**Kick-off memo: tracked duct washing robot**

Contractors who clean kitchen exhaust ducts still send people in with a lance. We sell them pumps, hoses and control cases, and they want a tracked robot that carries a hot water jet through the duct while the operator steers by video. We expect to sell 100 a year through our catalogue.

**Where it works**
- Ducts from 500 x 500 mm, with up to 1 mm of grease on the floor. Most are 1 mm steel sheet, but some are stainless or aluminium, and customers want full pressure in all of them.
- It enters through a 300 x 300 mm opening with the hoses off and the jet level. It may then be 500 mm long at most.
- One person lifts it to the opening: 15 kg at most.
- Water at 95 °C, alkaline cleaner, air up to 40 °C. Sealed to IP66.

**What it does**
- Holds still against a jet reaction of 70 N while hose and tether drag with 30 N.
- With the pump off, pulls 150 N in all: 20 m of hose and tether, bends and a 30 degree slope.
- Travels at 8 m/min or more.
- Aims the jet 120 degrees to either side, from 25 degrees down to 50 up. With the hose off, the camera must also look straight back.
- Can be hauled out from behind with 300 N.
- Track wear is taken up on site with hexagon keys alone.

**What it connects to**
- Our control case: 24 V, about 120 W in steady use.
- Our pump hose, on an M22 x 1.5 thread, at 200 bar.
- Our rotary nozzle, G1/4.

**Cost**

Build cost should stay under 4,000 euros. At this volume I don't want to pay for moulds.

## Design

**1. What has to be held**

Washing asks 70 N of jet plus 30 N of drag, 100 N in all. I estimate 14.3 kg and assume a friction of 0.18 on grease. Weight alone then holds 14.3 x 9.81 x 0.18 = 25 N, and 100 N would need 57 kg. Something other than weight has to press the robot onto the duct.

The jet also tips the robot. With the lance 26 degrees down, the reaction turns it about the rear axle's ground line with 20.4 N m, and the drag at the tail, 80 mm up, adds 2.4 N m. Weight resists with 140 N x 0.16 m = 22 N m.

**2. Grip: magnets in the tracks**

Legs braced against the roof would need a long stroke to suit every duct, so I use magnets in the cleats.
- Each chain has 96 links. Each outer link carries a cleat, 48 a side, and about 33 stand on the floor.
- Each cleat is a 0.5 mm drawn stainless shoe filled by a 30 x 13 x 4 mm magnet. Poles alternate along the chain, and a ferritic cap backs the field.
- I estimate 27 N of pull each through 1 mm of grease. That gives (33 x 27 + 140) x 0.18 = 186 N.
- Against tipping, the front pair adds 2 x 27 N x 0.30 m = 16 N m, making 39 N m against 23.
- Chains of 76 links would make a robot of 13.1 kg with 129 N x 0.112 m + 2 x 27 N x 0.21 m = 26 N m against 21. That is too thin, as a robot that tips could turn its hot jet on whoever hauls the hose.

In stainless or aluminium ducts the magnets do nothing. This design only lowers the pressure there, which misses the brief.

A moulded belt needs a mould, which the cost aim rules out. Bought 06B-1 stainless chain with tapped lugs takes the cleats directly.

**3. A low hull with the turret in its middle**

The hull is 403 x 180 mm, with a track on each side. The turret stands on the centre, so with the lance level the robot is 470 mm long from nozzle to hose union. A turret over the front axle would make it 630 mm.

The 29-tooth sprockets put the axles 56 mm up, only 6 mm above the belly. A 42 mm motor in line with the axle would hang 15 mm below the belly, so each motor sits higher and drives through an offset gear pair. Each motor is 117 mm long and the hull is 175 mm wide inside, so the two lie at opposite ends. The chassis then repeats when turned half round, and one design of side plate, gear plate and case serves both sides.

**4. Track drive**

- **Torque:** the motor gives 5 N m at 60 rpm. Through 20 and 34 teeth that is 8.5 N m, and I count on 8.
- **Pull:** 8 / 0.044 = 182 N a track, 363 N for both.
- **Speed:** 35 rpm x 276 mm of chain a turn = 9.7 m/min.
- **Motor shaft:** the teeth push with 500 N, so the pinion's hub has its own 6803 bearing.
- **Axle:** at the 12 N m peak, chain and teeth load the outer 6802 bearing with about 0.9 kN. The idler fares worse: where the pull runs round it, both runs load it with 2 x 272 N, and its outer bearing takes about 1.1 kN. The static rating of both is about 1.2 kN, so 12 N m is the limit.
- **Slack:** each idler slides 3 mm either way on a jack screw. Holes in its sprocket let a key reach the clamp screw.

**5. Pan: a half turn each way without winding up the leads**

In plan the jet's line crosses the pan axis, so it asks no pan torque. A 3 kg head 100 mm off the axis on a 30 degree slope asks 1.5 N m. The worm motor gives 1.8 N m, and a 3:1 pair makes about 5. The worm holds the aim without a brake.

The hollow spindle's two 40 x 52 mm bearings stand 29 mm apart. The level jet loads the upper one with about 340 N.

Travel is 185 degrees each way. That is more than one turn in all, so a fixed stop can't do it. A pin in the gear pushes a loose ring against one of two fixed pins. Hall switches stop the pan at 140 degrees while the hose is on.

**6. Tilt: torque on one side, leads on the other**

The jet passes 72 mm from the tilt axis: 70 x 0.072 = 5.0 N m. With weight, seals and hose I estimate 6.1 N m. A 32 mm planetary motor gives 8 N m at 3.5 rpm and lies on the axis inside the housing.

The left cheek runs in a bronze bush on the housing, so the motor's shaft passes only torque. The right cheek turns on a hollow pivot, through which the camera and lamp leads reach the head. Travel is 26 degrees down to 60 up. At 30 down the nozzle would strike the tracks; at 26 it clears them by about 9 mm. A Hall sensor slows and ends it, with a lug in a slot as backstop.

**7. Water stays outside**

A 200 bar rotary joint through the turntable would be costly and could leak onto the electrics. Instead the pump hose meets an elbow welded to the tail, which also takes the hose's drag. A 550 mm link hose arches from there to a swivel on the lance. The price is a tall hose loop and the 140 degree pan limit.

The lance is 12 mm outside with an 8 mm bore, turned down to 11 mm in its clamp, so that a shoulder takes the thrust. Hoop stress at the bore there is 20 MPa x (5.5² + 4²) / (5.5² - 4²) = 65 MPa, against a yield of about 155 MPa for 304 at 100 °C.

**8. Keeping 95 °C water out**

The wet structure is 304 stainless, and the exposed aluminium housings are nickel plated. Lip seals face the water with their open side. The larger gaskets on unfaced sheet are sponge, squeezed by about a third down to a metal stop. Screws through the walls end blind or lie on seals. A membrane vent stops the cooling hull from sucking water in.

Leads run from the tail socket to a board on two rails, then under a gear guard and up the spindle with slack for the half turn.

**9. Making 100 a year**

- **Hull:** laser-cut sheet, 2.5 mm sides and a 1.5 mm bent wrap, TIG welded. The lands for the drives are milled after welding.
- **Turret and head:** turned or milled stainless, with laser-cut plates.
- **Gears:** turned and hobbed. The track pair is also hardened and ground.
- **Cleats and caps:** 9,600 of each a year, the only stamped pieces.
- **Gear guard:** printed in PA12, which needs no mould.
- **Bought:** motors, chain, bearings, seals, magnets, lamps, cameras, socket, swivel and nozzle.

**10. Assembly and service**

1. Weld the hull, mill the lands and test the welds for leaks.
2. Fit lamps, rear camera, socket, rails and board.
3. Build each track drive on the bench and slide it in from outside.
4. Fit idlers, sprockets, chains and cleats, then set the slack.
5. Build the pan unit on the lid, connect the leads and close the lid.
6. Mount the tilt unit, then the head, left cheek and hub.
7. Clamp in the lance and screw on the nozzle.

A drive comes out on four M5 screws once its lead is unplugged under the lid and its chain and sprocket are off. The lid lifts with its leads still connected.

**11. Check against the brief**

- **Opening 300 x 300 mm:** met, 270 wide and 272 high.
- **Length 500 mm:** met, 470.
- **Duct 500 x 500 mm:** the raised nozzle reaches 408 high. The hose loop is estimated at 445 and is to be tested. Swung sideways, the nozzle reaches up to 239 from the pan axis, so in the smallest duct the robot has to stand within about 10 mm of the middle. Nothing in the model keeps it there, so this stays open: it needs side guides, folded to pass the opening, or a shorter lance.
- **Mass 15 kg:** estimated at 14.3, to be weighed.
- **Holding the jet in steel ducts:** 186 N against 100 N, from estimated magnet pull, to be tested. On 2 mm of grease, where I estimate 18 N a magnet, it falls to (33 x 18 + 140) x 0.18 = 132 N. Against tipping, 39 N m stand against 23 with the jet 26 degrees down. The track drives have no brake, so whether each gear motor holds its 50 N x 0.044 m x 20 / 34 = 1.3 N m at rest is to be tested too.
- **Full pressure in stainless and aluminium:** missed. The pump is set to 50 bar there, which pushes with 17.5 N against 25 N of grip, to be tested on greasy stainless. The robot washes on its way back, as the hose is hauled in. It holds still only while the hose is slack: your 30 N of drag makes 47.5 N, too much without a brace. Full pressure needs a driven brace with a long stroke. Its pad grips the roof as the tracks grip the floor, so it has to press with (100 / 0.18 - 140) / 2 = 208 N, if thin sheet bears that. Only 0.7 kg is left for it within your 15. Is it worth its weight and cost to you, or will 50 bar do there?
- **Pull of 150 N:** the drives give 363 N. Grip on 1 mm of grease on the slope is (33 x 27 + 121) x 0.18 = 182 N, so it is met in steel ducts, if the magnets pull as estimated. Chains of 76 links would grip with only about 137 N there. In stainless and aluminium ducts it is missed by far: 25 N of grip is less than the 30 N that 20 m of hose and tether ask on the level, so the robot draws in only about 17 m. For 150 N the brace would have to roll along the roof, where it then adds no grip, and press with 150 / 0.18 - 121 = 712 N.
- **Speed 8 m/min:** met, 9.7.
- **Aim:** met by the axes, 140 degrees each way with the hose on, 26 down and 60 up. The link hose's way over this range is to be tested. Without the hose, 185 degrees lets the camera look straight back.
- **Recovery at 300 N:** the eye bolt is rated for 75 kg. The 1.5 mm wall behind it is to be pull-tested. If the drives lock, the tracks have to slide: on 1 mm of grease that takes 186 + 30 = 216 N on the level, and 182 + 70 + 30 = 282 N up a 30 degree slope. On bare steel the magnets pull harder, so it may take more than 300 N there, which is to be tested too. If it does, each drive needs a clutch that frees its track.
- **Hexagon keys for the tracks:** met. The tensioner's screws all take 2.5 or 3 mm keys, and its 3 mm takes up 6 mm of wear in 914 mm of chain.
- **24 V, 120 W:** met in steady travel. At 150 N of pull the tracks take about 56 W, and the rest under 40 W. Hard turns exceed 120 W briefly, as both track motors at rated torque take 134 W.
- **200 bar, 95 °C, IP66:** to be tested. The hot lance warms the head, whose camera and lamps are rated for 85 °C. If they get hotter, the lance needs insulation in its clamp.
- **Alkaline cleaner:** open. Stainless and nickel bear it, but hot alkali attacks common FKM, of which the seals and gaskets are made. They need an alkali-resistant grade, soaked in your cleaner first. It also attacks aluminium where paint is scratched, so the painted barrels of the head's camera and lamps have to be stainless or nickel plated instead.
- **Air at 40 °C:** not shown. The heat of motors and board in the closed hull has to be worked out.
- **Hose and nozzle:** met, M22 x 1.5 on the elbow and G1/4 on the lance's coupling.
- **Cost:** not costed, so 4,000 euros is unproven. Bought parts, shop hours and press tools for cleats and caps have to be added up before release. Bought chain, shared side parts and the absence of moulds serve it.

The model that follows has no roof brace, which waits for your answer.

design.py (build123d, millimetres) builds the pieces and their assembly, and ends with product, the parts list, where each made piece names the folder of its shop programs. Its other words: bodies: what moves as one, the first standing still; joins: how the copies of a body hold; joints: a tree, each at 0 in the pose drawn; stops: copies that meet at the end of a range; couples: gears, screws, belts and cables; followers: pushed along until they touch; rolls: how it runs on the floor; cables: drawn only; order: each copy with the way it comes from, and how far; show: about six seconds of the product at work; along: threaded on before the wire is fixed; pushed: stays until it is moved on; yearly: how many are made in a year; spec: the ratings, loads, sizes and flows of such a product; drives: what moves each axis; tools: tool points with their payload. Part 1 of 4:

FILE: design.py
"""Tracked duct washing robot: a welded stainless hull on two cleated chains, with a pan and tilt turret that aims a water lance."""
import math

from build123d import *


# ---------------------------------------------------------------- fasteners and seals
THREAD_PITCH = {2: 0.4, 2.5: 0.45, 3: 0.5, 4: 0.7, 5: 0.8, 6: 1}
CLEARANCE = {2: 2.4, 2.5: 2.9, 3: 3.4, 4: 4.5, 5: 5.5, 6: 6.6}
KEY = {2.5: 1.5, 3: 2, 4: 2.5, 5: 3, 6: 4}  # hexagon socket of button and countersunk heads
SINK = 2.24  # ISO 10642 head, in thread diameters
NUT_SHANK = {3: 4.2, 4: 5.4, 5: 6.4, 6: 8.7}  # sheet holes for self-clinching nuts and standoffs
BLIND_SHANK, BLIND_THREAD, BLIND_H = 1.9, 7.5, 7  # closed-end clinch nuts
WASHER_T, DOWEL_D, DOWEL_PILOT, DOWEL_ROOM = 1, 3, 2.8, 0.6
BONDED_SEAL = {5: 10, 6: 11}  # outside diameters; one lies under each head whose screw passes a wall
GASKET, GASKET_SET = 0.5, 0.4  # flat gaskets on machined faces, as cut and as squeezed
SPONGE, SPONGE_SET = 1.5, 1  # sponge gaskets against unfaced sheet, as cut and as a metal stop leaves them
LEAD_IN = 0.4
SEAT_PRESS, JOURNAL_PRESS, SHANK_BITE = 0.02, 0.01, 0.08  # bearing seats N7, journals k6, knurled shanks of clinch nuts
SEAT_SLIP, JOURNAL_SLIP = 0.01, 0.01  # H7 and g6: one ring of each bearing is pressed and the other slides, so no force passes the balls
PILOT_FIT, INNER_RING_RELIEF = 0.03, 0.5
G14, G14_PITCH = 13.16, 1.337  # G1/4 pipe thread, ISO 228

# ---------------------------------------------------------------- track motor, planetary
TRACK_D = 42  # gearbox diameter
TRACK_MOTOR = 41.8  # motor diameter
TRACK_GEAR = 50  # gearbox length, longer with each stage
TRACK_CAN = 67  # motor length behind it
TRACK_SHAFT = 8  # shaft diameter
TRACK_FLAT = 7  # shaft thickness at the flat
TRACK_CUT = 16  # length of the flat
TRACK_E = 22  # shaft length from the front face
TRACK_BOSS = 25  # centring boss diameter
TRACK_BH = 2.5  # centring boss height
TRACK_PCD = 32  # bolt circle
TRACK_N = 4  # tapped holes
TRACK_MS = 4  # thread of the holes
TRACK_DEEP = 8  # depth of the holes

# ---------------------------------------------------------------- pan motor, worm
WORM_BOX_L = 58  # gearbox length
WORM_BOX_W = 40  # gearbox width
WORM_BOX_H = 33  # gearbox height
WORM_END = 18  # from the shaft to the gearbox's far end
WORM_MOTOR = 31.5  # motor diameter
WORM_MOTOR_L = 52  # motor length
WORM_SHAFT = 8  # output shaft's diameter
WORM_OUT = 15  # shaft beyond the mounting face
WORM_FLAT = 7  # shaft across its flat
WORM_FLAT_L = 12  # length of the flat
WORM_BOSS = 13  # diameter of the bush round the shaft
WORM_BOSS_H = 1  # height of that bush
WORM_HX = 48  # fixing holes, along the gearbox
WORM_HY = 30  # fixing holes, across
WORM_SCREW = 4  # fixing thread, metric coarse
WORM_DEEP = 6  # depth of the thread

# ---------------------------------------------------------------- snap ring SB 24, without lugs: it bears on the bearing's outer ring only
CIRCLIP_T = 1.2  # ring thickness
CIRCLIP_B = 1.75  # ring's width
CIRCLIP_GROOVE = 25  # groove diameter
CIRCLIP_GAP = 5  # gap between the ends, fitted

# ---------------------------------------------------------------- tracks: chain 06B-1 (ISO 606) with bent lugs on every outer link
PITCH, LINKS, TEETH = 9.525, 96, 29
ROLLER, CHAIN_PIN, CHAIN_PIN_L, PLATE_H, PLATE_T = 6.35, 3.28, 13.5, 8.26, 1.05
INNER_GAP, INNER_W, OUTER_GAP = 5.72, 8.53, 8.63
LUG_H, LUG_W, LUG_SPAN, LUG_HOLES, LUG_THREAD = 7, 8, 28, 19.05, 3
CLEAT_L, CLEAT_W, CLEAT_T, CLEAT_R, CLEAT_EDGE = 32, 15, 5, 2.5, 1.5  # corners and edges are as sharp as the draw allows
# Each cleat is a drawn shoe that a block magnet fills; north and south take turns along the chain. A ferritic cap, bedded in epoxy, shuts the shoe and backs the field.
CLEAT_SKIN, MAGNET_L, MAGNET_W, MAGNET_T, MAGNET_EDGE = 0.5, 30, 13, 4, 0.3
MAGNET_CAP_T, MAGNET_CAP_PLAY, CLEAT_HOLE = 0.5, 0.2, 4.5
PITCH_R = PITCH / 2 / math.sin(math.pi / TEETH)
AXLE_X = (LINKS - TEETH) * PITCH / 4
AXLE_Z = PITCH_R + LUG_H + CLEAT_T
TRACK_Y = 119
SPROCKET_T, SPROCKET_OD, TOOTH_BEVEL = 5, 92, 0.8
ACCESS_R, ACCESS_D, ACCESS_START = 20, 9, 3  # four holes in an idler let a key through to its clamp screw
SEAT_D, SEAT_FIT, AXLE_WASHER_T = 10, 0.03, 2  # the idler axle's end in its sprocket; the screw presses the shoulder with 70 MPa
SQUARE, SQUARE_R, SQUARE_BLANK = 11, 2.2, 14  # the drive axle's end: with its screw tight, 12 N m press the flanks with 120 MPa

# ---------------------------------------------------------------- hull
HULL_X, HULL_Y, BELLY_Z, BROW_Z, DECK_X, DECK_Z = 201.6, 90, 50, 109, 86, 129
SIDE_T, WRAP_T, BEND_R = 2.5, 1.5, 1.5
INSIDE_Y = HULL_Y - SIDE_T
SLOPE = math.degrees(math.atan2(DECK_Z - BROW_Z, HULL_X - DECK_X))
CORNER_R = BEND_R + WRAP_T
CORNER_X = HULL_X - CORNER_R
KEEL_Z, CREASE_Z = BELLY_Z + CORNER_R, BROW_Z - CORNER_R * math.tan(math.radians(45 - SLOPE / 2))  # centres of the bends
SLOPE_L = (CORNER_X + BEND_R * math.sin(math.radians(SLOPE)) - DECK_X) / math.cos(math.radians(SLOPE))
LOBE_R, HEEL_X, HEEL_R, THROAT_X, THROAT_R = 23, 143.6, 10, 123.6, 6  # the side plates hang below the belly round each axle
FRAME_T, HATCH_X, HATCH_Y, HATCH_R = 4, 75, 76, 4
LID_T, LID_R = 2, 3
LID_GASKET, LID_GASKET_SET = 2, 1.3  # sponge, squeezed 35%: the lid stops on the bosses
BOSS_HOLE, BOSS_SHANK, BOSS_HEAD, BOSS_HEAD_H, BOSS_THREAD = 7, 6.8, 9, 5, 7.2
LID_Z = DECK_Z + LID_GASKET_SET
LID_TOP = LID_Z + LID_T
LID_SCREWS = [(i * 80.5, j * 82) for i in (-1, 0, 1) for j in (-1, 0, 1) if i or j]
TEST_PORT = (-68, -66)
PORT_THREAD, PORT_PITCH, PORT_L, PORT_BORE = 6, 0.75, 6, 2.5  # tapped in the lid: takes the leak tester, then a membrane vent
SIDE_LAMP, CLIP_SCREW = (0, 70.5), (-55, 119.5)
RAIL_SCREW_Z, RAIL_SCREWS = 63.5, {5: -55, 6: 26}  # thread: place along the hull
PANEL_D, PANEL_HOLE, PANEL_FLANGE, LENS_D = 22, 22.3, 28, 13  # flush lamps, rear camera and socket: M22 x 1
LAMP_SEAL_D = 29.5  # a lamp's flat seal stands out as a dark rim round its flange
PANEL_DEPTH, PANEL_RIM, PANEL_NUT, PANEL_NUT_H = 16, 1.5, 26, 3
CLIP_D, CLIP_T, CLIP_REACH, EYE_THREAD, EYE_WASHER_T = 7, 1.5, 11, 13, 1.6  # cable holders and tow eye
SOCKET_AT, REAR_CAMERA_AT, REAR_LAMP_AT, EYE_AT, HOSE_AT = (-64, 78), (-33, 91), (0, 91), (0, 65), (50, 80)  # y and z on the tail
# The pump's hose comes straight from aft onto an elbow, so the hull takes its drag; the elbow's G1/4 port looks up, for the link hose to the lance.
ELBOW_W, ELBOW_L, ELBOW_R, ELBOW_PORT_Z, ELBOW_TAP, ELBOW_DRILLED = 30, 26, 3, 14, 11, 18
INLET_D, INLET_PITCH, INLET_L, INLET_SOCKET, INLET_DEPTH, INLET_RELIEF, INLET_RELIEF_D = 22, 1.5, 15, 14, 11, 3, 19.5  # M22 x 1.5 pressure washer hose union

# ---------------------------------------------------------------- track drive; Z runs outward from the side plate
MODULE, BACKLASH = 1, 0.08
PINION_TEETH, WHEEL_TEETH = 20, 34
DRIVE_CENTRES, MOTOR_ANGLE = MODULE * (PINION_TEETH + WHEEL_TEETH) / 2, 138
MOTOR_AT = (DRIVE_CENTRES * math.cos(math.radians(MOTOR_ANGLE)), DRIVE_CENTRES * math.sin(math.radians(MOTOR_ANGLE)))
MOTOR_HOLE, PILOT_BORE, PILOT_DEPTH, SHAFT_HOLE = 43, 25.1, 3, 10
SHAFT_D, SHAFT_FLAT = TRACK_SHAFT, TRACK_FLAT  # all four gear motors have this shaft section
SHAFT_FIT, BROACH_PILOT = 0.03, 5.9  # the D hole that fits it, and the hole that the broach starts from
AXLE_D, AXLE_SHOULDER, BEARING_OD, BEARING_W, BEARING_RELIEF = 15, 17.5, 24, 5, 21  # bearing 6802
BEARING_SEAT, JOURNAL = BEARING_OD + SEAT_SLIP, AXLE_D + JOURNAL_PRESS
SEAL_W, DRIVE_SEAL_OD = 5, 22
LAND_DEPTH, LAND_RIM = 0.4, 1  # faced in the side plate after welding; motor, gear plate and land meet metal on metal
GEAR_PLATE_T, FLANGE_EAR_R = 7.6, 5.5
WALL_RING, WALL_CORD, WALL_GROOVE_W, WALL_GROOVE_H = 49, 1.5, 2, 1.15  # the O-ring round the motor is squeezed 23% and fills 77% of its groove
WALL_DOWELS, WALL_DOWEL_L, WALL_DOWEL_IN = [(-13, -11), (13, -11)], 6, 4  # under the belly, so their holes don't open the hull
FLANGE_SCREWS = [(31, 6), (8, 35), (-36, 45), (-49, 6)]
CASE_R, CASE_T, PAD_R, PAD_T, CASE_SCREW_R, CASE_THREAD = 25.5, 11.1, 17.5, 18, 22, 5.3
CASE_SCREWS = [(-CASE_SCREW_R, 0), (0, -CASE_SCREW_R), (DRIVE_CENTRES, -CASE_SCREW_R), (DRIVE_CENTRES + CASE_SCREW_R, 0), (DRIVE_CENTRES, CASE_SCREW_R), (0, CASE_SCREW_R)]
CASE_DOWELS, CASE_DOWEL_L, CASE_DOWEL_IN, CASE_DOWEL_FIT = [(DRIVE_CENTRES / 2, side * CASE_SCREW_R) for side in (-1, 1)], 8, 4, 0.02
WHEEL_ROOM_R, WHEEL_ROOM_H, PINION_ROOM_R, PINION_RELIEF, PINION_RELIEF_H = 18.6, 7.4, 14, 22.5, 16.2
PLATE_Z = -LAND_DEPTH
CASE_Z = PLATE_Z + GEAR_PLATE_T + GASKET_SET
INNER_BEARING_Z, OUTER_BEARING_Z = PLATE_Z + GEAR_PLATE_T - BEARING_W, CASE_Z + WHEEL_ROOM_H
CASE_FACE = CASE_Z + PAD_T
SPROCKET_Z = TRACK_Y - HULL_Y - SPROCKET_T / 2
END_FLOAT, SEAT_L, AXLE_THREAD = 0.1, 4.7, 9
WHEEL_Z, WHEEL_W = CASE_Z + 0.2, 6.6
PINION_Z, PINION_W, PINION_HUB, PINION_L, PINION_SCREW_Z, SET_L = CASE_Z + 0.1, 7, 17, 15, 9.4, 5
PINION_BEARING_OD, PINION_JOURNAL = 26, PINION_HUB - JOURNAL_SLIP  # bearing 6803 on the hub takes the tooth load off the motor's shaft
PINION_SEAT, PINION_SEAT_H = PINION_BEARING_OD - SEAT_PRESS, PINION_Z + PINION_L - CASE_Z

# ---------------------------------------------------------------- idler and tensioner
IDLER_FLANGE_T, IDLER_BOSS, IDLER_FLOOR, IDLER_TRAVEL, IDLER_SCREW, LOBE_SCREW = 8, 30, 2, 3, (0, 21), (0, -17)
IDLER_TOE = 32
IDLER_OUTLINE = [(0, -15, 8), (IDLER_TOE - 5, -2, 5), (IDLER_TOE - 5, 2, 5), (5, 21, 7), (-5, 21, 7), (-12, 0, 7)]
CIRCLIP_SLOT = 1.3
CIRCLIP_Z = CASE_FACE - SEAL_W - CIRCLIP_SLOT
BLOCK_X, BLOCK_L, BLOCK_W, BLOCK_H, JACK_Z = 44, 10, 14, 12, 4.5  # the lock screw lies under the pitch circle: its key goes in between two teeth
JACK_L, LOCK_L, LOCK_PAD_D, LOCK_PAD_T = 20, 6, 3, 1  # a brass pad spares the jack screw's thread

# ---------------------------------------------------------------- hull board on its rails
RAIL_T, RAIL_Z, RAIL_W, RAIL_EAR, RAIL_EAR_TOP, RAIL_NOTCH = 1.5, 53, 50, 16, 72, 6
BOARD_L, BOARD_W, BOARD_T, BOARD_HOLE, STANDOFF_H = 80, 100, 1.6, 3.2, 8
BOARD_SCREWS = [(i * 28, j * 45) for i in (-1, 1) for j in (-1, 1)]
BOARD_Z = RAIL_Z + STANDOFF_H
# Side-entry headers at the board's edges: the middle of the pins, and the direction in which the lead leaves
POWER_HEADERS = {"Tether motors": (-24, -22, 180), "Left motor": (24, -36, 0), "Right motor": (24, -26.5, 0), "Pan motor": (24, -17, 0), "Tilt motor": (24, -7.5, 0)}
HEADERS = {**POWER_HEADERS, "Tether signals": (-30, 14, 180), "Rear lamp": (-30, 34, 180), "Head": (30, 8, 0), "Right lamp": (30, 23, 0), "Left lamp": (30, 33, 0),
           "Rear camera": (-14, 40, 90), "Left limit": (0, 40, 90), "Right limit": (12, 40, 90)}
POWER_PLUG, SIGNAL_PLUG = (12, 5), (12.5, 3.2)  # JST VH and XH, mated: from the pads to the plug's contacts, and their height over the board

# ---------------------------------------------------------------- pan
PAN = -5
TABLE_D, TABLE_Z, TABLE_TOP, TABLE_WEB, TABLE_SKIRT = 150, 134.5, 147.5, 4, 3
SPINDLE_D, SPINDLE_BORE, SPINDLE_NECK, SPINDLE_PILOT, SPINDLE_PILOT_H = 40, 28, 45, 30, 1.3
SPINDLE_THROAT, SPINDLE_THROAT_L, RING_SEAT, RING_SET, REGISTER_H = 22, 3, 27.2, 1.6, 1.5  # O-ring 23 x 2 between spindle and turntable
SPINDLE_FOOT, SPINDLE_TOP, TABLE_SCREW_R, GEAR_SCREW_R = 94.5, TABLE_TOP - TABLE_WEB, 18.5, 17
PAN_BEARING_OD, PAN_BEARING_W, PAN_SEAL_OD, PAN_SEAL_W = 52, 7, 62, 8  # bearing 6808
COLLAR_FOOT, COLLAR_TOP, UPPER_BEARING_Z = 96, 141, 125
COLLAR_D, COLLAR_WAIST, COLLAR_FLANGE, COLLAR_FLANGE_T, COLLAR_NECK, COLLAR_HOLE = 66, 49, 88, 3.5, 70, 66.4
COLLAR_GASKET_D, SHIM_BORE, SHIM_D = 84, 4.06, 8  # the flange stands on a shim ring at each screw, DIN 988
COLLAR_SCREW_R, PLATE_SCREW_R, COLLAR_THREAD, SPINDLE_THREAD, GEAR_THREAD = 39.5, 29.5, 7.5, 7, 8
PAN_PINION_TEETH, PAN_GEAR_TEETH, PAN_MOTOR_ANGLE = 30, 90, -27
PAN_CENTRES = MODULE * (PAN_PINION_TEETH + PAN_GEAR_TEETH) / 2 + 0.1  # opened for the scatter of the plate's drilled holes
PAN_MOTOR_AT = (PAN_CENTRES * math.cos(math.radians(PAN_MOTOR_ANGLE)), PAN_CENTRES * math.sin(math.radians(PAN_MOTOR_ANGLE)))
WORM_HOLES = [(WORM_END - WORM_BOX_L / 2 + i * WORM_HX / 2, j * WORM_HY / 2) for i in (1, -1) for j in (-1, 1)]
PAN_PLATE_T, PAN_PLATE_R, PAN_PLATE_HOLE, PAN_PLATE_EAR = 4, 56, 48, 6
PAN_GEAR_Z, PAN_GEAR_W, PAN_GEAR_HUB, PAN_GEAR_BORE = 82, 5.5, 44, 22
PAN_PINION_W, PAN_PINION_L, PAN_PINION_SCREW_Z = 6.5, 12, 8.8
PAN_PLATE_Z, PAN_GEAR_FACE = COLLAR_FOOT - PAN_PLATE_T, PAN_GEAR_Z + PAN_GEAR_W
# Lost-motion stop: a pin in the gear pushes the arm of a loose ring against one of two pins in the plate, just past the half turn each way.
PAN_END, PAN_PIN_D, PAN_PIN_L, PAN_PIN_PILOT, GEAR_PIN_R, PLATE_PIN_R = 185, 5, 8, 4.8, 33, 42
STOP_RING_T, STOP_RING_BORE, STOP_RING_D, STOP_ARM_W, STOP_ARM_R = 4, PAN_GEAR_HUB + 0.5, 56, 8, 46
GEAR_PIN_LEAD, PLATE_PIN_LEAD = [math.degrees(math.asin((STOP_ARM_W + PAN_PIN_D) / 2 / r)) for r in (GEAR_PIN_R, PLATE_PIN_R)]
GUARD_Z, GUARD_WALL, GUARD_R, GUARD_PINION_R, GUARD_HOLE = 78.5, 1.5, 49, 19, 20
GUARD_SCREW_R, GUARD_LUG_R, GUARD_LUG_T = 52.5, 4.5, 4
LIMIT_R, SWITCH_H, FLAG_D, FLAG_T, FLAG_POCKET = 40, 14, 4, 2, 4.1  # Hall switches and their magnets
HOSE_PAN, FLAG_COUNT, FLAG_STEP = 140, 5, 10  # a row of magnets, each felt for half a step either way, keeps a switch on from the hose's limit to the stop
LIMIT_ANGLES = [side * (HOSE_PAN + FLAG_COUNT * FLAG_STEP / 2) for side in (1, -1)]
WIRE_HOLE, WAY_L, WAY_ANGLE = 12, 21, 14  # the leads rise on the pan axis, and run under the tilt motor to its rear

# ---------------------------------------------------------------- tilt; X forward, Y up, Z along the axis to the robot's right
TILT, TILT_DOWN, TILT_UP = 22, -26, 60  # at its lowest the nozzle clears tracks and hull all round
TILT_X, TILT_Z = -5, 168
BASE_T, BASE_X, BASE_L, BASE_W, BASE_R = 2.5, -2, 70, 110, 3
BASE_WINDOW, BASE_GASKET_IN, BASE_GASKET_OUT, BASE_GASKET_T = 19, 12.8, 18.6, 3  # widths round the leads' way; the base sets the gasket's squeeze
BASE_SCREWS = [(BASE_X + i * 29, y) for i in (-1, 1) for y in (-48, -16, 16, 48)]
DRUM_R, DRUM_LEFT, DRUM_RIGHT = 20.5, -51.5, 30.5
DRUM_DROP = TILT_Z - TABLE_TOP - BASE_T
DRUM_BORE, DRUM_WALL, DRUM_THREAD, CAP_THREAD, WAY_DEPTH = 34, 3, 4.5, 6.5, 6
DRUM_FEET = [(i * 16.5, z) for i in (-1, 1) for z in (-38, 14)]
# The jet's 70 N at 72 mm, the head's weight, seals and hose ask 6.1 N m at most. Four planetary stages (1300:1) on a short 32 mm motor give 8 N m at 3.5 rpm: 2.9 W out of 9.6.
# Driven backward, they put 1.6 mN m on the rotor, which its brushes and cogging hold.
TILT_MOTOR_D, TILT_GEARS, TILT_CAN_D, TILT_CAN_L, TILT_PCD, TILT_SHAFT_L = 32, 48, 31.8, 23, 26, 20
TILT_MOTOR_Z = DRUM_LEFT + DRUM_WALL
TILT_REGISTER, TILT_REGISTER_L = TILT_MOTOR_D + 0.05, 3  # centres the gearbox, whose face lies on the housing's bare end wall
TILT_SEAL_OD, TILT_SEAL_W, TILT_SEAL_GAP, TILT_FLAT_L, TILT_TAGS = 14, 4, 0.2, 15.5, 9
STOP_D, STOP_R, STOP_ANGLE, STOP_SLOT = 6, 17.3, 110, 6.6  # the stop lug is one with the housing: stall and jet together bend it with 80 MPa
# A Hall sensor under the head nears a north pole at one end of the tilt and a south pole at the other; each magnet lies a little past the end, under epoxy.
SENSOR_Y, SENSOR_U, SENSOR_HEX, SENSOR_HEAD, SENSOR_L, TILT_FLAG_PAST, TILT_FLAG_DEPTH = 17, -8, 8, 2, 8, 5, 2.4
TRUNNION_D, TRUNNION_L, BUSH_D, BUSH_PLAY, BUSH_PRESS = 17, 3.3, 20, 0.06, 0.04  # the left cheek's own bearing keeps that load off the motor's shaft
CAP_T, CAP_BOSS, CAP_L = 2.5, 28, 18
CAP_SCREWS = [(-15.5, -13.5), (15.5, -13.5)]
CAP_SPIGOT, CAP_ROOM, CAP_GROOVE, CAP_GROOVE_W, CAP_THROAT = 3.6, 29, 31.6, 2, 18.5
CAP_FIT, CAP_GROOVE_Z, CAP_BLANK = 0.05, -2.8, 56
PIVOT_D, PIVOT_BORE, PIVOT_L, PIVOT_BEARING_OD, PIVOT_SEAL_OD = 12, 8, 11, 21, 22  # bearing 6801
HUB_FLANGE, HUB_T, HUB_SCREW_R, HUB_D, HUB_L, HUB_SCREW_Z, HUB_SET_L = 32, 3, 13, 18, 13, 7.5, 6
HUB_NOSE, HUB_NOSE_L, HUB_SCREW_ANGLES = 13, 2, (20, 170, 240, 310)  # the screws keep clear of the stop slot

# ---------------------------------------------------------------- head; U along the lance and W above it, from the tilt axis
HEAD_Y, CHEEK_T = 52, 3
HEAD_FRONT, HEAD_BACK, HEAD_BOTTOM, HEAD_TOP, CHEEK_KNEE, KNEE_R = 17, -33, 25, 72, 24, 3
HEAD_LID_T, HEAD_THREAD, CHEEK_THREAD, BAR_THREAD, BEZEL_THREAD = 2, 5, 4, 6, 4.6
BODY_BACK = HEAD_BACK + HEAD_LID_T
ROOM_Y, ROOM_BOTTOM, ROOM_TOP, ROOM_R, FRONT_WALL = 48.5, 28.5, 62.5, 9.5, 6.5
HEAD_GASKET_W = 2  # the gasket lies in a rebate round the room, and the lid stops on the rim
RIDGE_TOP, RIDGE_R = 33, 12  # the room's floor rises over the lid's middle screw
HEAD_LID_SCREWS = [(-48.5, 28.5), (0, 28.5), (48.5, 28.5), (48, 67.5), (13.5, 67.5), (-13.5, 67.5), (-48, 67.5)]
CHEEK_SCREWS = [(u, w) for u in (-17, 8) for w in (28.5, 67.5)]
CHEEK_DOWELS, CHEEK_DOWEL_L, CHEEK_DOWEL_OUT = [(-4.5, w) for w in (28.5, 67.5)], 6, 2  # two at each end of the head line the cheeks up
BLIND_DOWEL_HOLE, BLIND_DOWEL_DEPTH = 3.1, 2.2  # in the right cheek's inner face
WINDOW_W, WINDOW_STEP = 45, 34.5
WINDOWS = [(i * WINDOW_STEP, WINDOW_W) for i in (-1, 0, 1)]
BEZEL_D, BEZEL_T, BEZEL_SCREW_R, BEZEL_HOLE = 34, 8, 14.6, 2.2
BARREL_D, BARREL_HOLE, LAMP_OUT, REFLECTOR_D, CAMERA_D, CAMERA_OUT = 22, 22, 15, 17, 19, 11
OPTIC_COLLAR, OPTIC_COLLAR_T, OPTIC_RECESS, OPTIC_BACK = 24.6, 2, 25, 20
OPTIC_SEAT, REFLECTOR_H, GLASS_T = 1.2, 9, 1  # the collar stands on its squeezed O-ring
COVER_R, COVER_L, COVER_T, COVER_ANGLE = 11, 42.5, 7.5, 124.5
COVER_SCREWS = [(8, -7), (22, -7), (15, 7), (29, 7)]
CHANNEL_W, CHANNEL_H, CABLE_HOLE = 8.4, 6, 8.1
COVER_RIM, COVER_GASKET_HOLE = 1, 2.6  # the gasket lies in a recess, and the cover stops on its rim
LINER_D, LINER_BORE, PIVOT_LINER_L = PIVOT_BORE - 0.1, 6.5, PIVOT_L + HUB_T + CHEEK_T
SLEEVE_D, SLEEVE_WALL, CHEEK_LINER_L = 8, 1, 9
CABLE_AT = (COVER_L * math.cos(math.radians(COVER_ANGLE)), COVER_L * math.sin(math.radians(COVER_ANGLE)))
BAR_Y, BAR_FRONT, BAR_BACK, BAR_T, BAR_GAP, BAR_R = 50, 14, -8, 8, 0.2, 3
SEATS = {-27: 12, 0: 11, 27: 12}  # place: diameter; the lance's neck lies in the middle, the others take spray pipes
BAR_SCREWS = [(y, (BAR_FRONT + BAR_BACK) / 2) for y in (-41, -8.5, 8.5, 41)]
COUNTERBORE_D, COUNTERBORE_H = 6, 3.3  # for an M3 cap screw

# ---------------------------------------------------------------- lance
LANCE_D, LANCE_BORE, LANCE_BACK, LANCE_FRONT = 12, 8, -33, 118
LANCE_NECK = SEATS[0]  # turned down in the clamp: the shoulder bears on the head's front and takes the jet's thrust
OUTLET_NECK, INLET_NECK, NIPPLE_PILOT, NIPPLE_BORE, PIPE_THREAD_L = 8, 4, 3, 6, 10
SWIVEL_D, SWIVEL_AXIS, SWIVEL_BOSS, SWIVEL_SEAT, SWIVEL_JOURNAL = 22, 19, 16, 7, 12
SWIVEL_HEX, SWIVEL_HEX_L, SWIVEL_TAP = 19, 15, 11  # G1/4 port for the link hose
SWIVEL_ROLL = 55  # the stem stands up to the left, so the link hose arches over lance and chains, and the swivel takes the pan's twist
COUPLING_HEX, COUPLING_HEX_L, COUPLING_WAIST, COUPLING_WAIST_L, COUPLING_RING, COUPLING_L = 17, 8, 16.5, 2.5, 19.5, 18
COUPLING_RELIEF, COUPLING_RELIEF_D, COUPLING_TAP, COUPLING_DRILL, COUPLING_DRILLED = 2.5, 11, 12, 11.8, 14.5
COUPLING_LAND_D, COUPLING_LAND, COUPLING_END = 13.9, 1.1, 30  # the land centres the nozzle's copper ring
NOSE_D, LANCE_RING_T, NOZZLE_RING_T = 11, 1, 1.5  # all three G1/4 joints stop and seal on copper rings
COUPLING_U, SWIVEL_U = LANCE_FRONT + OUTLET_NECK, LANCE_BACK - INLET_NECK
NOZZLE_U = COUPLING_U + COUPLING_L + NOZZLE_RING_T
NOZZLE_NECK, NOZZLE_NECK_L, NOZZLE_L, NOZZLE_R, NOZZLE_TIP_R, NOZZLE_MOUTH_R, NOZZLE_MOUTH_H = 23, 13, 84, 19, 12.5, 7.5, 3
NOZZLE_BEAD, NOZZLE_BEAD_L = 25, 2  # the brass neck's bead, next to the cover
FLUTES, FLUTE_ANGLE, FLUTE_DEPTH = 6, 34, 1.3
ROTOR_SEAT, ROTOR_LEAN = 76, 7


# ================================================================ shapes that several pieces use
def polar(r, angle):
    return r * math.cos(math.radians(angle)), r * math.sin(math.radians(angle))


def ring_of(r, count, start=45):
    return [polar(r, start + 360 * k / count) for k in range(count)]


def tangents(corners):
    """The straight edges of an outline drawn anticlockwise round circles (x, y, r); r is 0 at a sharp corner and negative at a hollow one."""
    edges = []
    for (x0, y0, r0), (x1, y1, r1) in zip(corners, corners[1:] + corners[:1]):
        normal = math.atan2(y1 - y0, x1 - x0) - math.acos((r0 - r1) / math.hypot(x1 - x0, y1 - y0))
        nx, ny = math.cos(normal), math.sin(normal)
        edges.append(((x0 + r0 * nx, y0 + r0 * ny), (x1 + r1 * nx, y1 + r1 * ny)))
    return edges


def outline(corners):
    edges = tangents(corners)
    with BuildSketch() as sketch:
        with BuildLine():
            for (_, _, r), before, (start, end) in zip(corners, edges[-1:] + edges, edges):
                if r:
                    TangentArc(before[1], start, tangent=Vector(before[1]) - Vector(before[0]))
                Line(start, end)
        make_face()
    return sketch.sketch


def stepped(start, lands, inside=False, lead=LEAD_IN):
    """The (r, z) line of a turned outside or bore from its lands (diameter, z where it ends); each edge that stands out is chamfered."""
    way, points, z0 = -1 if inside else 1, [], start
    for k, (d, z1) in enumerate(lands):
        drops = [way * (d - lands[j][0]) / 2 if 0 <= j < len(lands) else math.inf for j in (k - 1, k + 1)]
        a, b = [min(lead, drop / 2, (z1 - z0) / 2.5) if drop > 0 else 0 for drop in drops]
        points += [(d / 2 - way * a, z0), (d / 2, z0 + a)] if a else [(d / 2, z0)]
        points += [(d / 2, z1 - b), (d / 2 - way * b, z1)] if b else [(d / 2, z1)]
        z0 = z1
    return points


def half_section(outside, inside=None):
    inside = inside or [(0, outside[0][1]), (0, outside[-1][1])]
    with BuildSketch(Plane.XZ) as sketch:
        Polygon(*outside, *inside[::-1], align=None)
    return sketch.sketch


def tooth_gaps(teeth):
    """The gaps of a 20 degree involute gear whose first tooth points along X."""
    pitch_r = MODULE * teeth / 2
    base, root, tip = pitch_r * math.cos(math.radians(20)), pitch_r - 1.25 * MODULE, pitch_r + MODULE + 0.1

    def flank(r, side):
        involute = [math.tan(a) - a for a in (math.acos(min(base / r, 1)), math.radians(20))]
        return polar(r, side * math.degrees(math.pi / 2 / teeth + BACKLASH / 2 / pitch_r + involute[0] - involute[1]))

    low = max(base, root)
    with BuildSketch() as gap:
        with BuildLine():
            for side in (-1, 1):
                ThreePointArc(flank(low, side), flank(pitch_r, side), flank(tip, side))
                if low > root:
                    Line(flank(root, side), flank(low, side))
            Line(flank(root, -1), flank(root, 1))
            Polyline(flank(tip, -1), (tip + MODULE, 0), flank(tip, 1))
        make_face()
    with BuildSketch() as gaps:
        with PolarLocations(0, teeth, 180 / teeth):
            add(gap.sketch)
    return gaps.sketch


def shaft_hole():
    """The D hole that takes a gear motor's torque."""
    with BuildSketch() as hole:
        Circle((SHAFT_D + SHAFT_FIT) / 2)
        with Locations((SHAFT_FLAT + SHAFT_FIT / 2, 0)):
            Rectangle(SHAFT_D, 2 * SHAFT_D, mode=Mode.SUBTRACT)
    return hole.sketch


def broach_line(start, end):
    """The pilot of a D hole, with a lead-in at each end."""
    mouth = SHAFT_D / 2 + LEAD_IN
    cone = mouth - BROACH_PILOT / 2
    return [(mouth, start), (BROACH_PILOT / 2, start + cone), (BROACH_PILOT / 2, end - cone), (mouth, end)]


def on(z, points):
    return Locations(*[(x, y, z) for x, y in points])


def under(z, points):
    return Locations(*[Location((x, y, z), (180, 0, 0)) for x, y in points])


def pilot_depth(d, depth):
    return depth + 2 * THREAD_PITCH[d]


def bored(d, depth):
    """A hole into the face at each place."""
    Cylinder(d / 2, depth, align=(Align.CENTER, Align.CENTER, Align.MAX), mode=Mode.SUBTRACT)


def tapped(d, depth):
    """A blind thread with its tapping hole."""
    bored(d, depth)
    bored(d - THREAD_PITCH[d], pilot_depth(d, depth))


def sunk(d, depth):
    """A clearance hole for a countersunk screw."""
    bored(CLEARANCE[d], depth)
    Cone(CLEARANCE[d] / 2, SINK * d / 2, (SINK * d - CLEARANCE[d]) / 2, align=(Align.CENTER, Align.CENTER, Align.MAX), mode=Mode.SUBTRACT)


def eased(d):
    """The lead-in chamfer at the mouth of a bore."""
    Cone(d / 2, d / 2 + LEAD_IN, LEAD_IN, align=(Align.CENTER, Align.CENTER, Align.MAX), mode=Mode.SUBTRACT)


def circles(points, d, mode=Mode.SUBTRACT):
    with Locations(*points):
        Circle(d / 2, mode=mode)


def shifted(points, dx, dy, angle=0):
    c, s = polar(1, angle)
    return [(dx + x * c - y * s, dy + x * s + y * c) for x, y in points]


UP = (Align.CENTER, Align.CENTER, Align.MIN)
DOWN = (Align.CENTER, Align.CENTER, Align.MAX)


# ================================================================ hull
def make_side_plate():
    right = [(THROAT_X, BELLY_Z - THROAT_R, -THROAT_R), (HEEL_X, AXLE_Z - LOBE_R + HEEL_R, HEEL_R), (AXLE_X, AXLE_Z, LOBE_R),
             (CORNER_X, KEEL_Z, CORNER_R), (CORNER_X, CREASE_Z, CORNER_R), (DECK_X, DECK_Z, 0)]
    shape, land = outline(right + [(-x, y, r) for x, y, r in right[::-1]]), outline(LAND_OUTLINE)
    with BuildPart() as plate:
        with BuildSketch():
            add(shape)
            circles([SIDE_LAMP], PANEL_HOLE)
            circles([CLIP_SCREW], CLEARANCE[5])
            for d, x in RAIL_SCREWS.items():
                circles([(x, RAIL_SCREW_Z)], CLEARANCE[d])
            circles(shifted([MOTOR_AT], AXLE_X, AXLE_Z), MOTOR_HOLE)
            circles(SIDE_DOWELS, DOWEL_D + CASE_DOWEL_FIT)
            circles(SIDE_NUTS, NUT_SHANK[5])
            with Locations(*shifted([LOBE_SCREW], -AXLE_X, AXLE_Z)):  # the idler's slot lies under the belly, so it doesn't open the hull
                SlotCenterToCenter(2 * IDLER_TRAVEL, CLEARANCE[5], mode=Mode.SUBTRACT)
        extrude(amount=SIDE_T)
        extrude(Pos(0, 0, SIDE_T) * land, amount=-LAND_DEPTH, mode=Mode.SUBTRACT)
    return plate.part


GEAR_PLATE_OUTLINE = [(0, 0, CASE_R), *[(x, y, FLANGE_EAR_R) for x, y in FLANGE_SCREWS]]
LAND_OUTLINE = [(AXLE_X + x, AXLE_Z + y, r + LAND_RIM) for x, y, r in GEAR_PLATE_OUTLINE]
SIDE_DOWELS = shifted(WALL_DOWELS, AXLE_X, AXLE_Z)
SIDE_NUTS = shifted(FLANGE_SCREWS, AXLE_X, AXLE_Z) + shifted([IDLER_SCREW], -AXLE_X, AXLE_Z)
TAIL_HOLES = [(*SOCKET_AT, PANEL_HOLE), (*REAR_CAMERA_AT, PANEL_HOLE), (*REAR_LAMP_AT, PANEL_HOLE), (*EYE_AT, CLEARANCE[6])]


def make_hull_wrap():
    """Belly, both end walls and both slopes, bent from one sheet."""
    end = shifted([(-SLOPE_L, CORNER_R), (-SLOPE_L, BEND_R)], CORNER_X, CREASE_Z, -SLOPE)
    outer = [(CORNER_X, KEEL_Z, CORNER_R), (CORNER_X, CREASE_Z, CORNER_R), (*end[0], 0)]
    inner = [(*end[1], 0), (CORNER_X, CREASE_Z, -BEND_R), (CORNER_X, KEEL_Z, -BEND_R)]
    shape = outline(outer + inner + [(-x, z, r) for x, z, r in (outer + inner)[::-1]])
    with BuildPart() as wrap:
        with BuildSketch(Plane.XZ):
            add(shape)
        extrude(amount=INSIDE_Y, both=True)
        with BuildSketch(Plane.YZ.offset(-HULL_X)):
            for y, z, d in TAIL_HOLES:
                circles([(y, z)], d, Mode.ADD)
        extrude(amount=WRAP_T, mode=Mode.SUBTRACT)
    return wrap.part


INLET_THREAD_Z = ELBOW_L + INLET_RELIEF
INLET_END = INLET_THREAD_Z + INLET_L
ELBOW_PORT = Location((0, ELBOW_W / 2, ELBOW_PORT_Z), (-90, 0, 0))
INLET_OUTSIDE = [(INLET_RELIEF_D / 2, ELBOW_L), (INLET_RELIEF_D / 2, INLET_THREAD_Z), (INLET_D / 2, INLET_THREAD_Z), *stepped(INLET_THREAD_Z, [(INLET_D, INLET_END)], lead=1)[2:]]
INLET_INSIDE = [(NIPPLE_BORE / 2, ELBOW_PORT_Z), *stepped(ELBOW_PORT_Z, [(NIPPLE_BORE, INLET_END - INLET_DEPTH), (INLET_SOCKET, INLET_END)], True)[2:]]


def make_hose_elbow():
    """Welded to the outside of the tail: no water enters the hull."""
    stud, bore = half_section(INLET_OUTSIDE), half_section(INLET_INSIDE)
    with BuildPart() as elbow:
        with BuildSketch():
            RectangleRounded(ELBOW_W, ELBOW_W, ELBOW_R)
        extrude(amount=ELBOW_L)
        revolve(stud, Axis.Z)
        revolve(bore, Axis.Z, mode=Mode.SUBTRACT)
        with Locations(ELBOW_PORT):
            bored(G14, ELBOW_TAP)
            bored(COUPLING_DRILL, ELBOW_DRILLED)
    return elbow.part


def make_deck_frame():
    with BuildPart() as frame:
        with BuildSketch():
            Rectangle(2 * DECK_X, 2 * INSIDE_Y)
            RectangleRounded(2 * HATCH_X, 2 * HATCH_Y, HATCH_R, mode=Mode.SUBTRACT)
            circles(LID_SCREWS, BOSS_HOLE)
        extrude(amount=FRAME_T)
    return frame.part


BOSS_LINE = [(BOSS_HEAD / 2, -BOSS_HEAD_H), *stepped(-BOSS_HEAD_H, [(BOSS_HEAD, 0), (BOSS_SHANK, FRAME_T + LID_GASKET_SET)], lead=0.2)[2:]]


def make_lid_boss():
    """Welded tight under the deck frame: a blind thread for a lid screw, and the stop that sets the gasket's squeeze."""
    section = half_section(BOSS_LINE)
    with BuildPart() as boss:
        revolve(section, Axis.Z)
        with on(FRAME_T + LID_GASKET_SET, [(0, 0)]):
            tapped(4, BOSS_THREAD)
    return boss.part


def make_lid_gasket():
    with BuildPart() as gasket:
        with BuildSketch():
            RectangleRounded(2 * DECK_X, 2 * HULL_Y, LID_R)
            RectangleRounded(2 * HATCH_X, 2 * HATCH_Y, HATCH_R, mode=Mode.SUBTRACT)
            circles(LID_SCREWS, BOSS_HOLE)
        extrude(amount=LID_GASKET)
    return gasket.part


def make_lid():
    with BuildPart() as lid:
        with BuildSketch():
            RectangleRounded(2 * DECK_X, 2 * HULL_Y, LID_R)
            Circle(COLLAR_HOLE / 2, mode=Mode.SUBTRACT)
            circles(LID_SCREWS, CLEARANCE[4])
            circles(ring_of(COLLAR_SCREW_R, 4), NUT_SHANK[4])
            circles([TEST_PORT], PORT_THREAD)
        extrude(amount=LID_T)
    return lid.part


RAIL_ENDS = (min(RAIL_SCREWS.values()) - RAIL_EAR / 2, max(RAIL_SCREWS.values()) + RAIL_EAR / 2)
RAIL_STANDOFFS = [(x, INSIDE_Y + y) for x, y in BOARD_SCREWS if y < 0]


def make_board_rail():
    """An angle with two ears; its origin lies at the side plate's inner face, under the foot."""
    with BuildPart() as rail:
        with BuildSketch(Plane.YZ.offset(RAIL_ENDS[0])) as section:
            Polygon((0, 0), (RAIL_W, 0), (RAIL_W, RAIL_T), (RAIL_T, RAIL_T), (RAIL_T, RAIL_EAR_TOP - RAIL_Z), (0, RAIL_EAR_TOP - RAIL_Z), align=None)
            fillet(section.vertices().sort_by_distance((RAIL_T, RAIL_T))[0], BEND_R)
            fillet(section.vertices().sort_by_distance((0, 0))[0], BEND_R + RAIL_T)
        extrude(amount=RAIL_ENDS[1] - RAIL_ENDS[0])
        with Locations((sum(RAIL_ENDS) / 2, 0, 0)):  # room for the side lamp
            Box(RAIL_ENDS[1] - RAIL_ENDS[0] - 2 * RAIL_EAR, 2 * RAIL_NOTCH, 2 * RAIL_W, mode=Mode.SUBTRACT)
        with BuildSketch(Plane.XZ):
            for d, x in RAIL_SCREWS.items():
                circles([(x, RAIL_SCREW_Z - RAIL_Z)], NUT_SHANK[d], Mode.ADD)
        extrude(amount=-RAIL_T, mode=Mode.SUBTRACT)
        with on(RAIL_T, RAIL_STANDOFFS):
            bored(NUT_SHANK[3], RAIL_T)
    return rail.part


def make_hull_board():
    with BuildPart() as board:
        with BuildSketch():
            Rectangle(BOARD_L, BOARD_W)
            circles(BOARD_SCREWS, BOARD_HOLE)
        extrude(amount=BOARD_T)
    return board.part


# ================================================================ track drive
MOTOR_SCREWS = shifted(ring_of(TRACK_PCD / 2, 4), *MOTOR_AT, MOTOR_ANGLE)
CASE_TAPS, PLATE_DOWELS = shifted(CASE_SCREWS, 0, 0, MOTOR_ANGLE), shifted(CASE_DOWELS, 0, 0, MOTOR_ANGLE)
CASE_OUTLINE = [(0, 0, CASE_R), (DRIVE_CENTRES, 0, CASE_R)]
PAD_OUTLINE = [(0, 0, PAD_R), (DRIVE_CENTRES, 0, PAD_R)]
GEAR_ROOM = [(0, 0, WHEEL_ROOM_R), (DRIVE_CENTRES, 0, PINION_ROOM_R)]


def make_gear_plate():
    """Carries the motor, the inner axle bearing and the case; the whole drive goes into the hull from outside. Only the motor's holes pass through inside the O-ring."""
    shape = outline(GEAR_PLATE_OUTLINE)
    with BuildPart() as plate:
        extrude(shape, amount=GEAR_PLATE_T)
        with on(GEAR_PLATE_T, [(0, 0)]):
            bored(BEARING_SEAT, BEARING_W)
            bored(BEARING_RELIEF, BEARING_W + INNER_RING_RELIEF)
            eased(BEARING_SEAT)
        with under(0, [MOTOR_AT]):
            bored(PILOT_BORE, PILOT_DEPTH)
            bored(SHAFT_HOLE, GEAR_PLATE_T)
            eased(PILOT_BORE)
        with BuildSketch():
            circles([MOTOR_AT], WALL_RING + 2 * WALL_GROOVE_W, Mode.ADD)
            circles([MOTOR_AT], WALL_RING)
        extrude(amount=WALL_GROOVE_H, mode=Mode.SUBTRACT)
        with on(GEAR_PLATE_T, MOTOR_SCREWS):
            sunk(4, GEAR_PLATE_T)
        with on(GEAR_PLATE_T, FLANGE_SCREWS):
            bored(CLEARANCE[5], GEAR_PLATE_T)
        with on(GEAR_PLATE_T, CASE_TAPS):
            tapped(3, CASE_THREAD)
        with on(GEAR_PLATE_T, PLATE_DOWELS):
            bored(DOWEL_D - SEAT_PRESS, CASE_DOWEL_IN + DOWEL_ROOM)
        with under(0, WALL_DOWELS):
            bored(DOWEL_D - SEAT_PRESS, WALL_DOWEL_IN + DOWEL_ROOM)
    return plate.part


def make_case_gasket():
    shape, room = outline(CASE_OUTLINE), outline(GEAR_ROOM)
    with BuildPart() as gasket:
        with BuildSketch():
            add(shape)
            add(room, mode=Mode.SUBTRACT)
            circles(CASE_SCREWS + CASE_DOWELS, CLEARANCE[3])
        extrude(amount=GASKET)
    return gasket.part


def make_gear_case():
    rim, pad, room = outline(CASE_OUTLINE), outline(PAD_OUTLINE), outline(GEAR_ROOM)
    with BuildPart() as case:
        extrude(rim, amount=CASE_T)
        extrude(pad, amount=PAD_T)
        extrude(room, amount=WHEEL_ROOM_H, mode=Mode.SUBTRACT)
        with under(0, [(DRIVE_CENTRES, 0)]):
            bored(PINION_SEAT, PINION_SEAT_H)
            bored(PINION_RELIEF, PINION_RELIEF_H)
        with under(WHEEL_ROOM_H, [(DRIVE_CENTRES, 0)]):
            eased(PINION_SEAT)
        with under(0, CASE_DOWELS):
            bored(DOWEL_D + CASE_DOWEL_FIT, CASE_T)
            eased(DOWEL_D + CASE_DOWEL_FIT)
        with under(WHEEL_ROOM_H, [(0, 0)]):
            bored(BEARING_SEAT, BEARING_W)
            bored(DRIVE_SEAL_OD, PAD_T)
            eased(BEARING_SEAT)
        with on(PAD_T, [(0, 0)]):
            eased(DRIVE_SEAL_OD)
        with on(CASE_T, CASE_SCREWS):
            bored(CLEARANCE[3], CASE_T)
    return case.part


AXLE_END = SPROCKET_Z + SEAT_L


def square_seat(play=0):
    with BuildSketch() as seat:
        RectangleRounded(SQUARE - 2 * play, SQUARE - 2 * play, SQUARE_R)
    return seat.sketch

def drive_axle_line(journal=JOURNAL):
    return stepped(INNER_BEARING_Z, [(journal, INNER_BEARING_Z + BEARING_W + END_FLOAT), (AXLE_SHOULDER, WHEEL_Z), (MODULE * (WHEEL_TEETH + 2), WHEEL_Z + WHEEL_W),
                                     (AXLE_SHOULDER, OUTER_BEARING_Z - END_FLOAT), (journal, SPROCKET_Z), (SQUARE_BLANK, AXLE_END)], lead=0.3)


def make_drive_axle():
    """The gear is cut on the axle; a square drives the sprocket."""
    section, gaps, seat = half_section(drive_axle_line()), tooth_gaps(WHEEL_TEETH), square_seat(SEAT_FIT)
    with BuildPart() as axle:
        revolve(section, Axis.Z)
        extrude(Pos(0, 0, WHEEL_Z) * gaps, amount=WHEEL_W, mode=Mode.SUBTRACT)
        with BuildSketch(Plane.XY.offset(SPROCKET_Z)):
            Circle(AXLE_D)
            add(seat, mode=Mode.SUBTRACT)
        extrude(amount=SEAT_L, mode=Mode.SUBTRACT)
        with on(AXLE_END, [(0, 0)]):
            tapped(5, AXLE_THREAD)
    return axle.part


def pinion_lines(teeth, width, length, hub):
    return stepped(0, [(MODULE * (teeth + 2), width), (hub, length)], lead=0.3), broach_line(0, length)


def pinion(teeth, width, length, hub, screw_z):
    """The D hole carries the torque; a set screw on the shaft's flat takes up its play."""
    section, gaps, hole = half_section(*pinion_lines(teeth, width, length, hub)), tooth_gaps(teeth), shaft_hole()
    with BuildPart() as gear:
        revolve(section, Axis.Z)
        extrude(hole, amount=length, mode=Mode.SUBTRACT)
        extrude(gaps, amount=width, mode=Mode.SUBTRACT)
        with Locations(Location((hub / 2, 0, screw_z), (0, 90, 0))):
            bored(4, hub / 2)
    return gear.part


def make_drive_pinion():
    return pinion(PINION_TEETH, PINION_W, PINION_L, PINION_JOURNAL, PINION_SCREW_Z)


# ================================================================ idler
def make_idler_housing():
    shape = outline(IDLER_OUTLINE)
    with BuildPart() as housing:
        extrude(shape, amount=IDLER_FLANGE_T)
        Cylinder(IDLER_BOSS / 2, CASE_FACE, align=UP)
        with on(CASE_FACE, [(0, 0)]):
            bored(BEARING_SEAT, CASE_FACE - IDLER_FLOOR)
            bored(BEARING_RELIEF, CASE_FACE - IDLER_FLOOR + INNER_RING_RELIEF)
            eased(BEARING_SEAT)
        with on(CIRCLIP_Z + CIRCLIP_SLOT, [(0, 0)]):
            bored(CIRCLIP_GROOVE, CIRCLIP_SLOT)
        with on(IDLER_FLANGE_T, [LOBE_SCREW]):
            bored(5, IDLER_FLANGE_T)
        with BuildSketch():
            with Locations(IDLER_SCREW):
                SlotCenterToCenter(2 * IDLER_TRAVEL, CLEARANCE[5])
        extrude(amount=IDLER_FLANGE_T, mode=Mode.SUBTRACT)
    return housing.part


IDLER_AXLE_LINE = stepped(IDLER_FLOOR + END_FLOAT, [(JOURNAL, IDLER_FLOOR + BEARING_W + END_FLOAT), (AXLE_SHOULDER, CIRCLIP_Z - BEARING_W - END_FLOAT), (JOURNAL, SPROCKET_Z), (SEAT_D - 2 * SEAT_FIT, AXLE_END)], lead=0.3)


def make_idler_axle():
    section = half_section(IDLER_AXLE_LINE)
    with BuildPart() as axle:
        revolve(section, Axis.Z)
        with on(AXLE_END, [(0, 0)]):
            tapped(5, AXLE_THREAD)
    return axle.part


def make_tension_block():
    """Holds the jack screw that pushes the idler, and the screw that locks it."""
    with BuildPart() as block:
        Box(BLOCK_L, BLOCK_W, BLOCK_H, align=UP)
        with Locations(Location((BLOCK_L / 2, 0, JACK_Z), (0, 90, 0))):
            bored(5, BLOCK_L)
        with on(BLOCK_H, [(0, 0)]):
            bored(4, BLOCK_H - JACK_Z)
    return block.part


# ================================================================ sprockets and cleats
def sprocket_outline():
    """ISO 606 tooth form; a gap points along X."""
    seat, flank, span = 0.51 * ROLLER, 0.12 * ROLLER * (TEETH + 2), math.radians(68 - 45 / TEETH)
    end = (PITCH_R - seat * math.cos(span), seat * math.sin(span))
    cx, cy = PITCH_R - (seat + flank) * math.cos(span), (seat + flank) * math.sin(span)
    far, rim = math.hypot(cx, cy), SPROCKET_OD / 2 + 0.2
    tip = polar(rim, math.degrees(math.atan2(cy, cx) - math.acos((far ** 2 + rim ** 2 - flank ** 2) / (2 * far * rim))))
    with BuildSketch() as gap:
        with BuildLine():
            ThreePointArc(end, (PITCH_R - seat, 0), (end[0], -end[1]))
            RadiusArc(end, tip, -flank)
            RadiusArc((end[0], -end[1]), (tip[0], -tip[1]), flank)
            Polyline(tip, (rim + 1, 0), (tip[0], -tip[1]))
        make_face()
    with BuildSketch() as plate:
        Circle(SPROCKET_OD / 2)
        with PolarLocations(0, TEETH):
            add(gap.sketch, mode=Mode.SUBTRACT)
    return plate.sketch


ACCESS_HOLES = ring_of(ACCESS_R, 4, ACCESS_START)
BEVEL_R = SPROCKET_OD / 2 - TOOTH_BEVEL * math.tan(math.radians(60))


def sprocket(driven):
    teeth, seat = sprocket_outline(), square_seat()
    blank = half_section([(BEVEL_R, 0), (SPROCKET_OD / 2 + TOOTH_BEVEL, TOOTH_BEVEL * (1 + math.tan(math.radians(30)))),
                          (SPROCKET_OD / 2 + TOOTH_BEVEL, SPROCKET_T - TOOTH_BEVEL * (1 + math.tan(math.radians(30)))), (BEVEL_R, SPROCKET_T)])
    with BuildPart() as wheel:
        extrude(teeth, amount=SPROCKET_T)
        revolve(blank, Axis.Z, mode=Mode.INTERSECT)
        if driven:
            extrude(seat, amount=SPROCKET_T, mode=Mode.SUBTRACT)
        else:
            with under(0, [(0, 0)]):
                bored(SEAT_D, SPROCKET_T)
                eased(SEAT_D)
            with under(0, ACCESS_HOLES):
                bored(ACCESS_D, SPROCKET_T)
    return wheel.part


def make_drive_sprocket():
    return sprocket(True)


def make_idler_sprocket():
    return sprocket(False)


CLEAT_SCREWS = [(0, -LUG_HOLES / 2), (0, LUG_HOLES / 2)]
DIMPLE_DEPTH = (SINK * 3 - CLEAT_HOLE) / 2


def dimple_rim(inset):
    """The radius of the 90 degree seat for an M3 head (ISO 10642) or, inset by the skin, of its back."""
    return SINK * 3 / 2 + inset * math.tan(math.radians(45 / 2))


def cleat_block(inset, foot=0):
    """The cleat's outside or, inset by the skin, its inside."""
    with BuildPart() as block:
        with BuildSketch(Plane.XY.offset(foot)):
            RectangleRounded(CLEAT_W - 2 * inset, CLEAT_L - 2 * inset, CLEAT_R - inset)
        extrude(amount=CLEAT_T - inset - foot)
        fillet(block.edges().group_by(Axis.Z)[-1], CLEAT_EDGE - inset)
        with on(CLEAT_T - inset - DIMPLE_DEPTH, CLEAT_SCREWS):
            Cone(dimple_rim(inset) - DIMPLE_DEPTH, dimple_rim(inset), DIMPLE_DEPTH, align=UP, mode=Mode.SUBTRACT)
    return block.part


def make_cleat():
    """The screws' heads clamp the shoe's dimples into the magnet's countersinks, so the shoe is captive."""
    outside, inside = cleat_block(0), cleat_block(CLEAT_SKIN)
    with BuildPart() as cleat:
        add(outside)
        add(inside, mode=Mode.SUBTRACT)
        with on(CLEAT_T, CLEAT_SCREWS):
            bored(CLEAT_HOLE, CLEAT_T)
    return cleat.part


def make_cleat_magnet():
    with BuildPart() as magnet:
        with BuildSketch():
            RectangleRounded(MAGNET_W, MAGNET_L, CLEAT_R - (CLEAT_W - MAGNET_W) / 2)
        extrude(amount=MAGNET_T)
        chamfer(magnet.edges().group_by(Axis.Z)[-1], MAGNET_EDGE)
        with on(MAGNET_T, CLEAT_SCREWS):
            CounterSinkHole(CLEARANCE[3] / 2, dimple_rim(CLEAT_SKIN), counter_sink_angle=90)
    return magnet.part


CAP_INSET = CLEAT_SKIN + MAGNET_CAP_PLAY


def make_magnet_cap():
    with BuildPart() as cap:
        with BuildSketch():
            RectangleRounded(CLEAT_W - 2 * CAP_INSET, CLEAT_L - 2 * CAP_INSET, CLEAT_R - CAP_INSET)
            circles(CLEAT_SCREWS, CLEARANCE[3])
        extrude(amount=MAGNET_CAP_T)
    return cap.part


# ================================================================ pan
FLANGE_Z = LID_TOP + SPONGE_SET
COLLAR_OUTSIDE = stepped(COLLAR_FOOT, [(COLLAR_D, FLANGE_Z), (COLLAR_FLANGE, FLANGE_Z + COLLAR_FLANGE_T), (COLLAR_NECK, COLLAR_TOP)])
COLLAR_INSIDE = stepped(COLLAR_FOOT, [(PAN_BEARING_OD - SEAT_PRESS, COLLAR_FOOT + PAN_BEARING_W), (COLLAR_WAIST, UPPER_BEARING_Z), (PAN_BEARING_OD + SEAT_SLIP, COLLAR_TOP - PAN_SEAL_W), (PAN_SEAL_OD, COLLAR_TOP)], True)


def make_collar_gasket():
    """Seals inside the screws; its notches hold the shim rings."""
    with BuildPart() as gasket:
        with BuildSketch():
            Circle(COLLAR_GASKET_D / 2)
            Circle(COLLAR_HOLE / 2, mode=Mode.SUBTRACT)
            circles(ring_of(COLLAR_SCREW_R, 4), SHIM_D)
        extrude(amount=SPONGE)
    return gasket.part


def make_pan_collar():
    section = half_section(COLLAR_OUTSIDE, COLLAR_INSIDE)
    with BuildPart() as collar:
        revolve(section, Axis.Z)
        with on(FLANGE_Z + COLLAR_FLANGE_T, ring_of(COLLAR_SCREW_R, 4)):
            bored(CLEARANCE[4], COLLAR_FLANGE_T)
        with under(COLLAR_FOOT, ring_of(PLATE_SCREW_R, 4)):
            tapped(3, COLLAR_THREAD)
    return collar.part


SPINDLE_OUTSIDE = [*stepped(SPINDLE_FOOT, [(SPINDLE_D - JOURNAL_SLIP, UPPER_BEARING_Z - 2)], lead=0.3)[:3],
                   *stepped(UPPER_BEARING_Z - 1, [(SPINDLE_D + JOURNAL_PRESS, UPPER_BEARING_Z + PAN_BEARING_W), (SPINDLE_NECK, SPINDLE_TOP), (SPINDLE_PILOT - 0.04, SPINDLE_TOP + SPINDLE_PILOT_H)], lead=0.3)[1:]]
RING_Z = SPINDLE_TOP + REGISTER_H - RING_SET
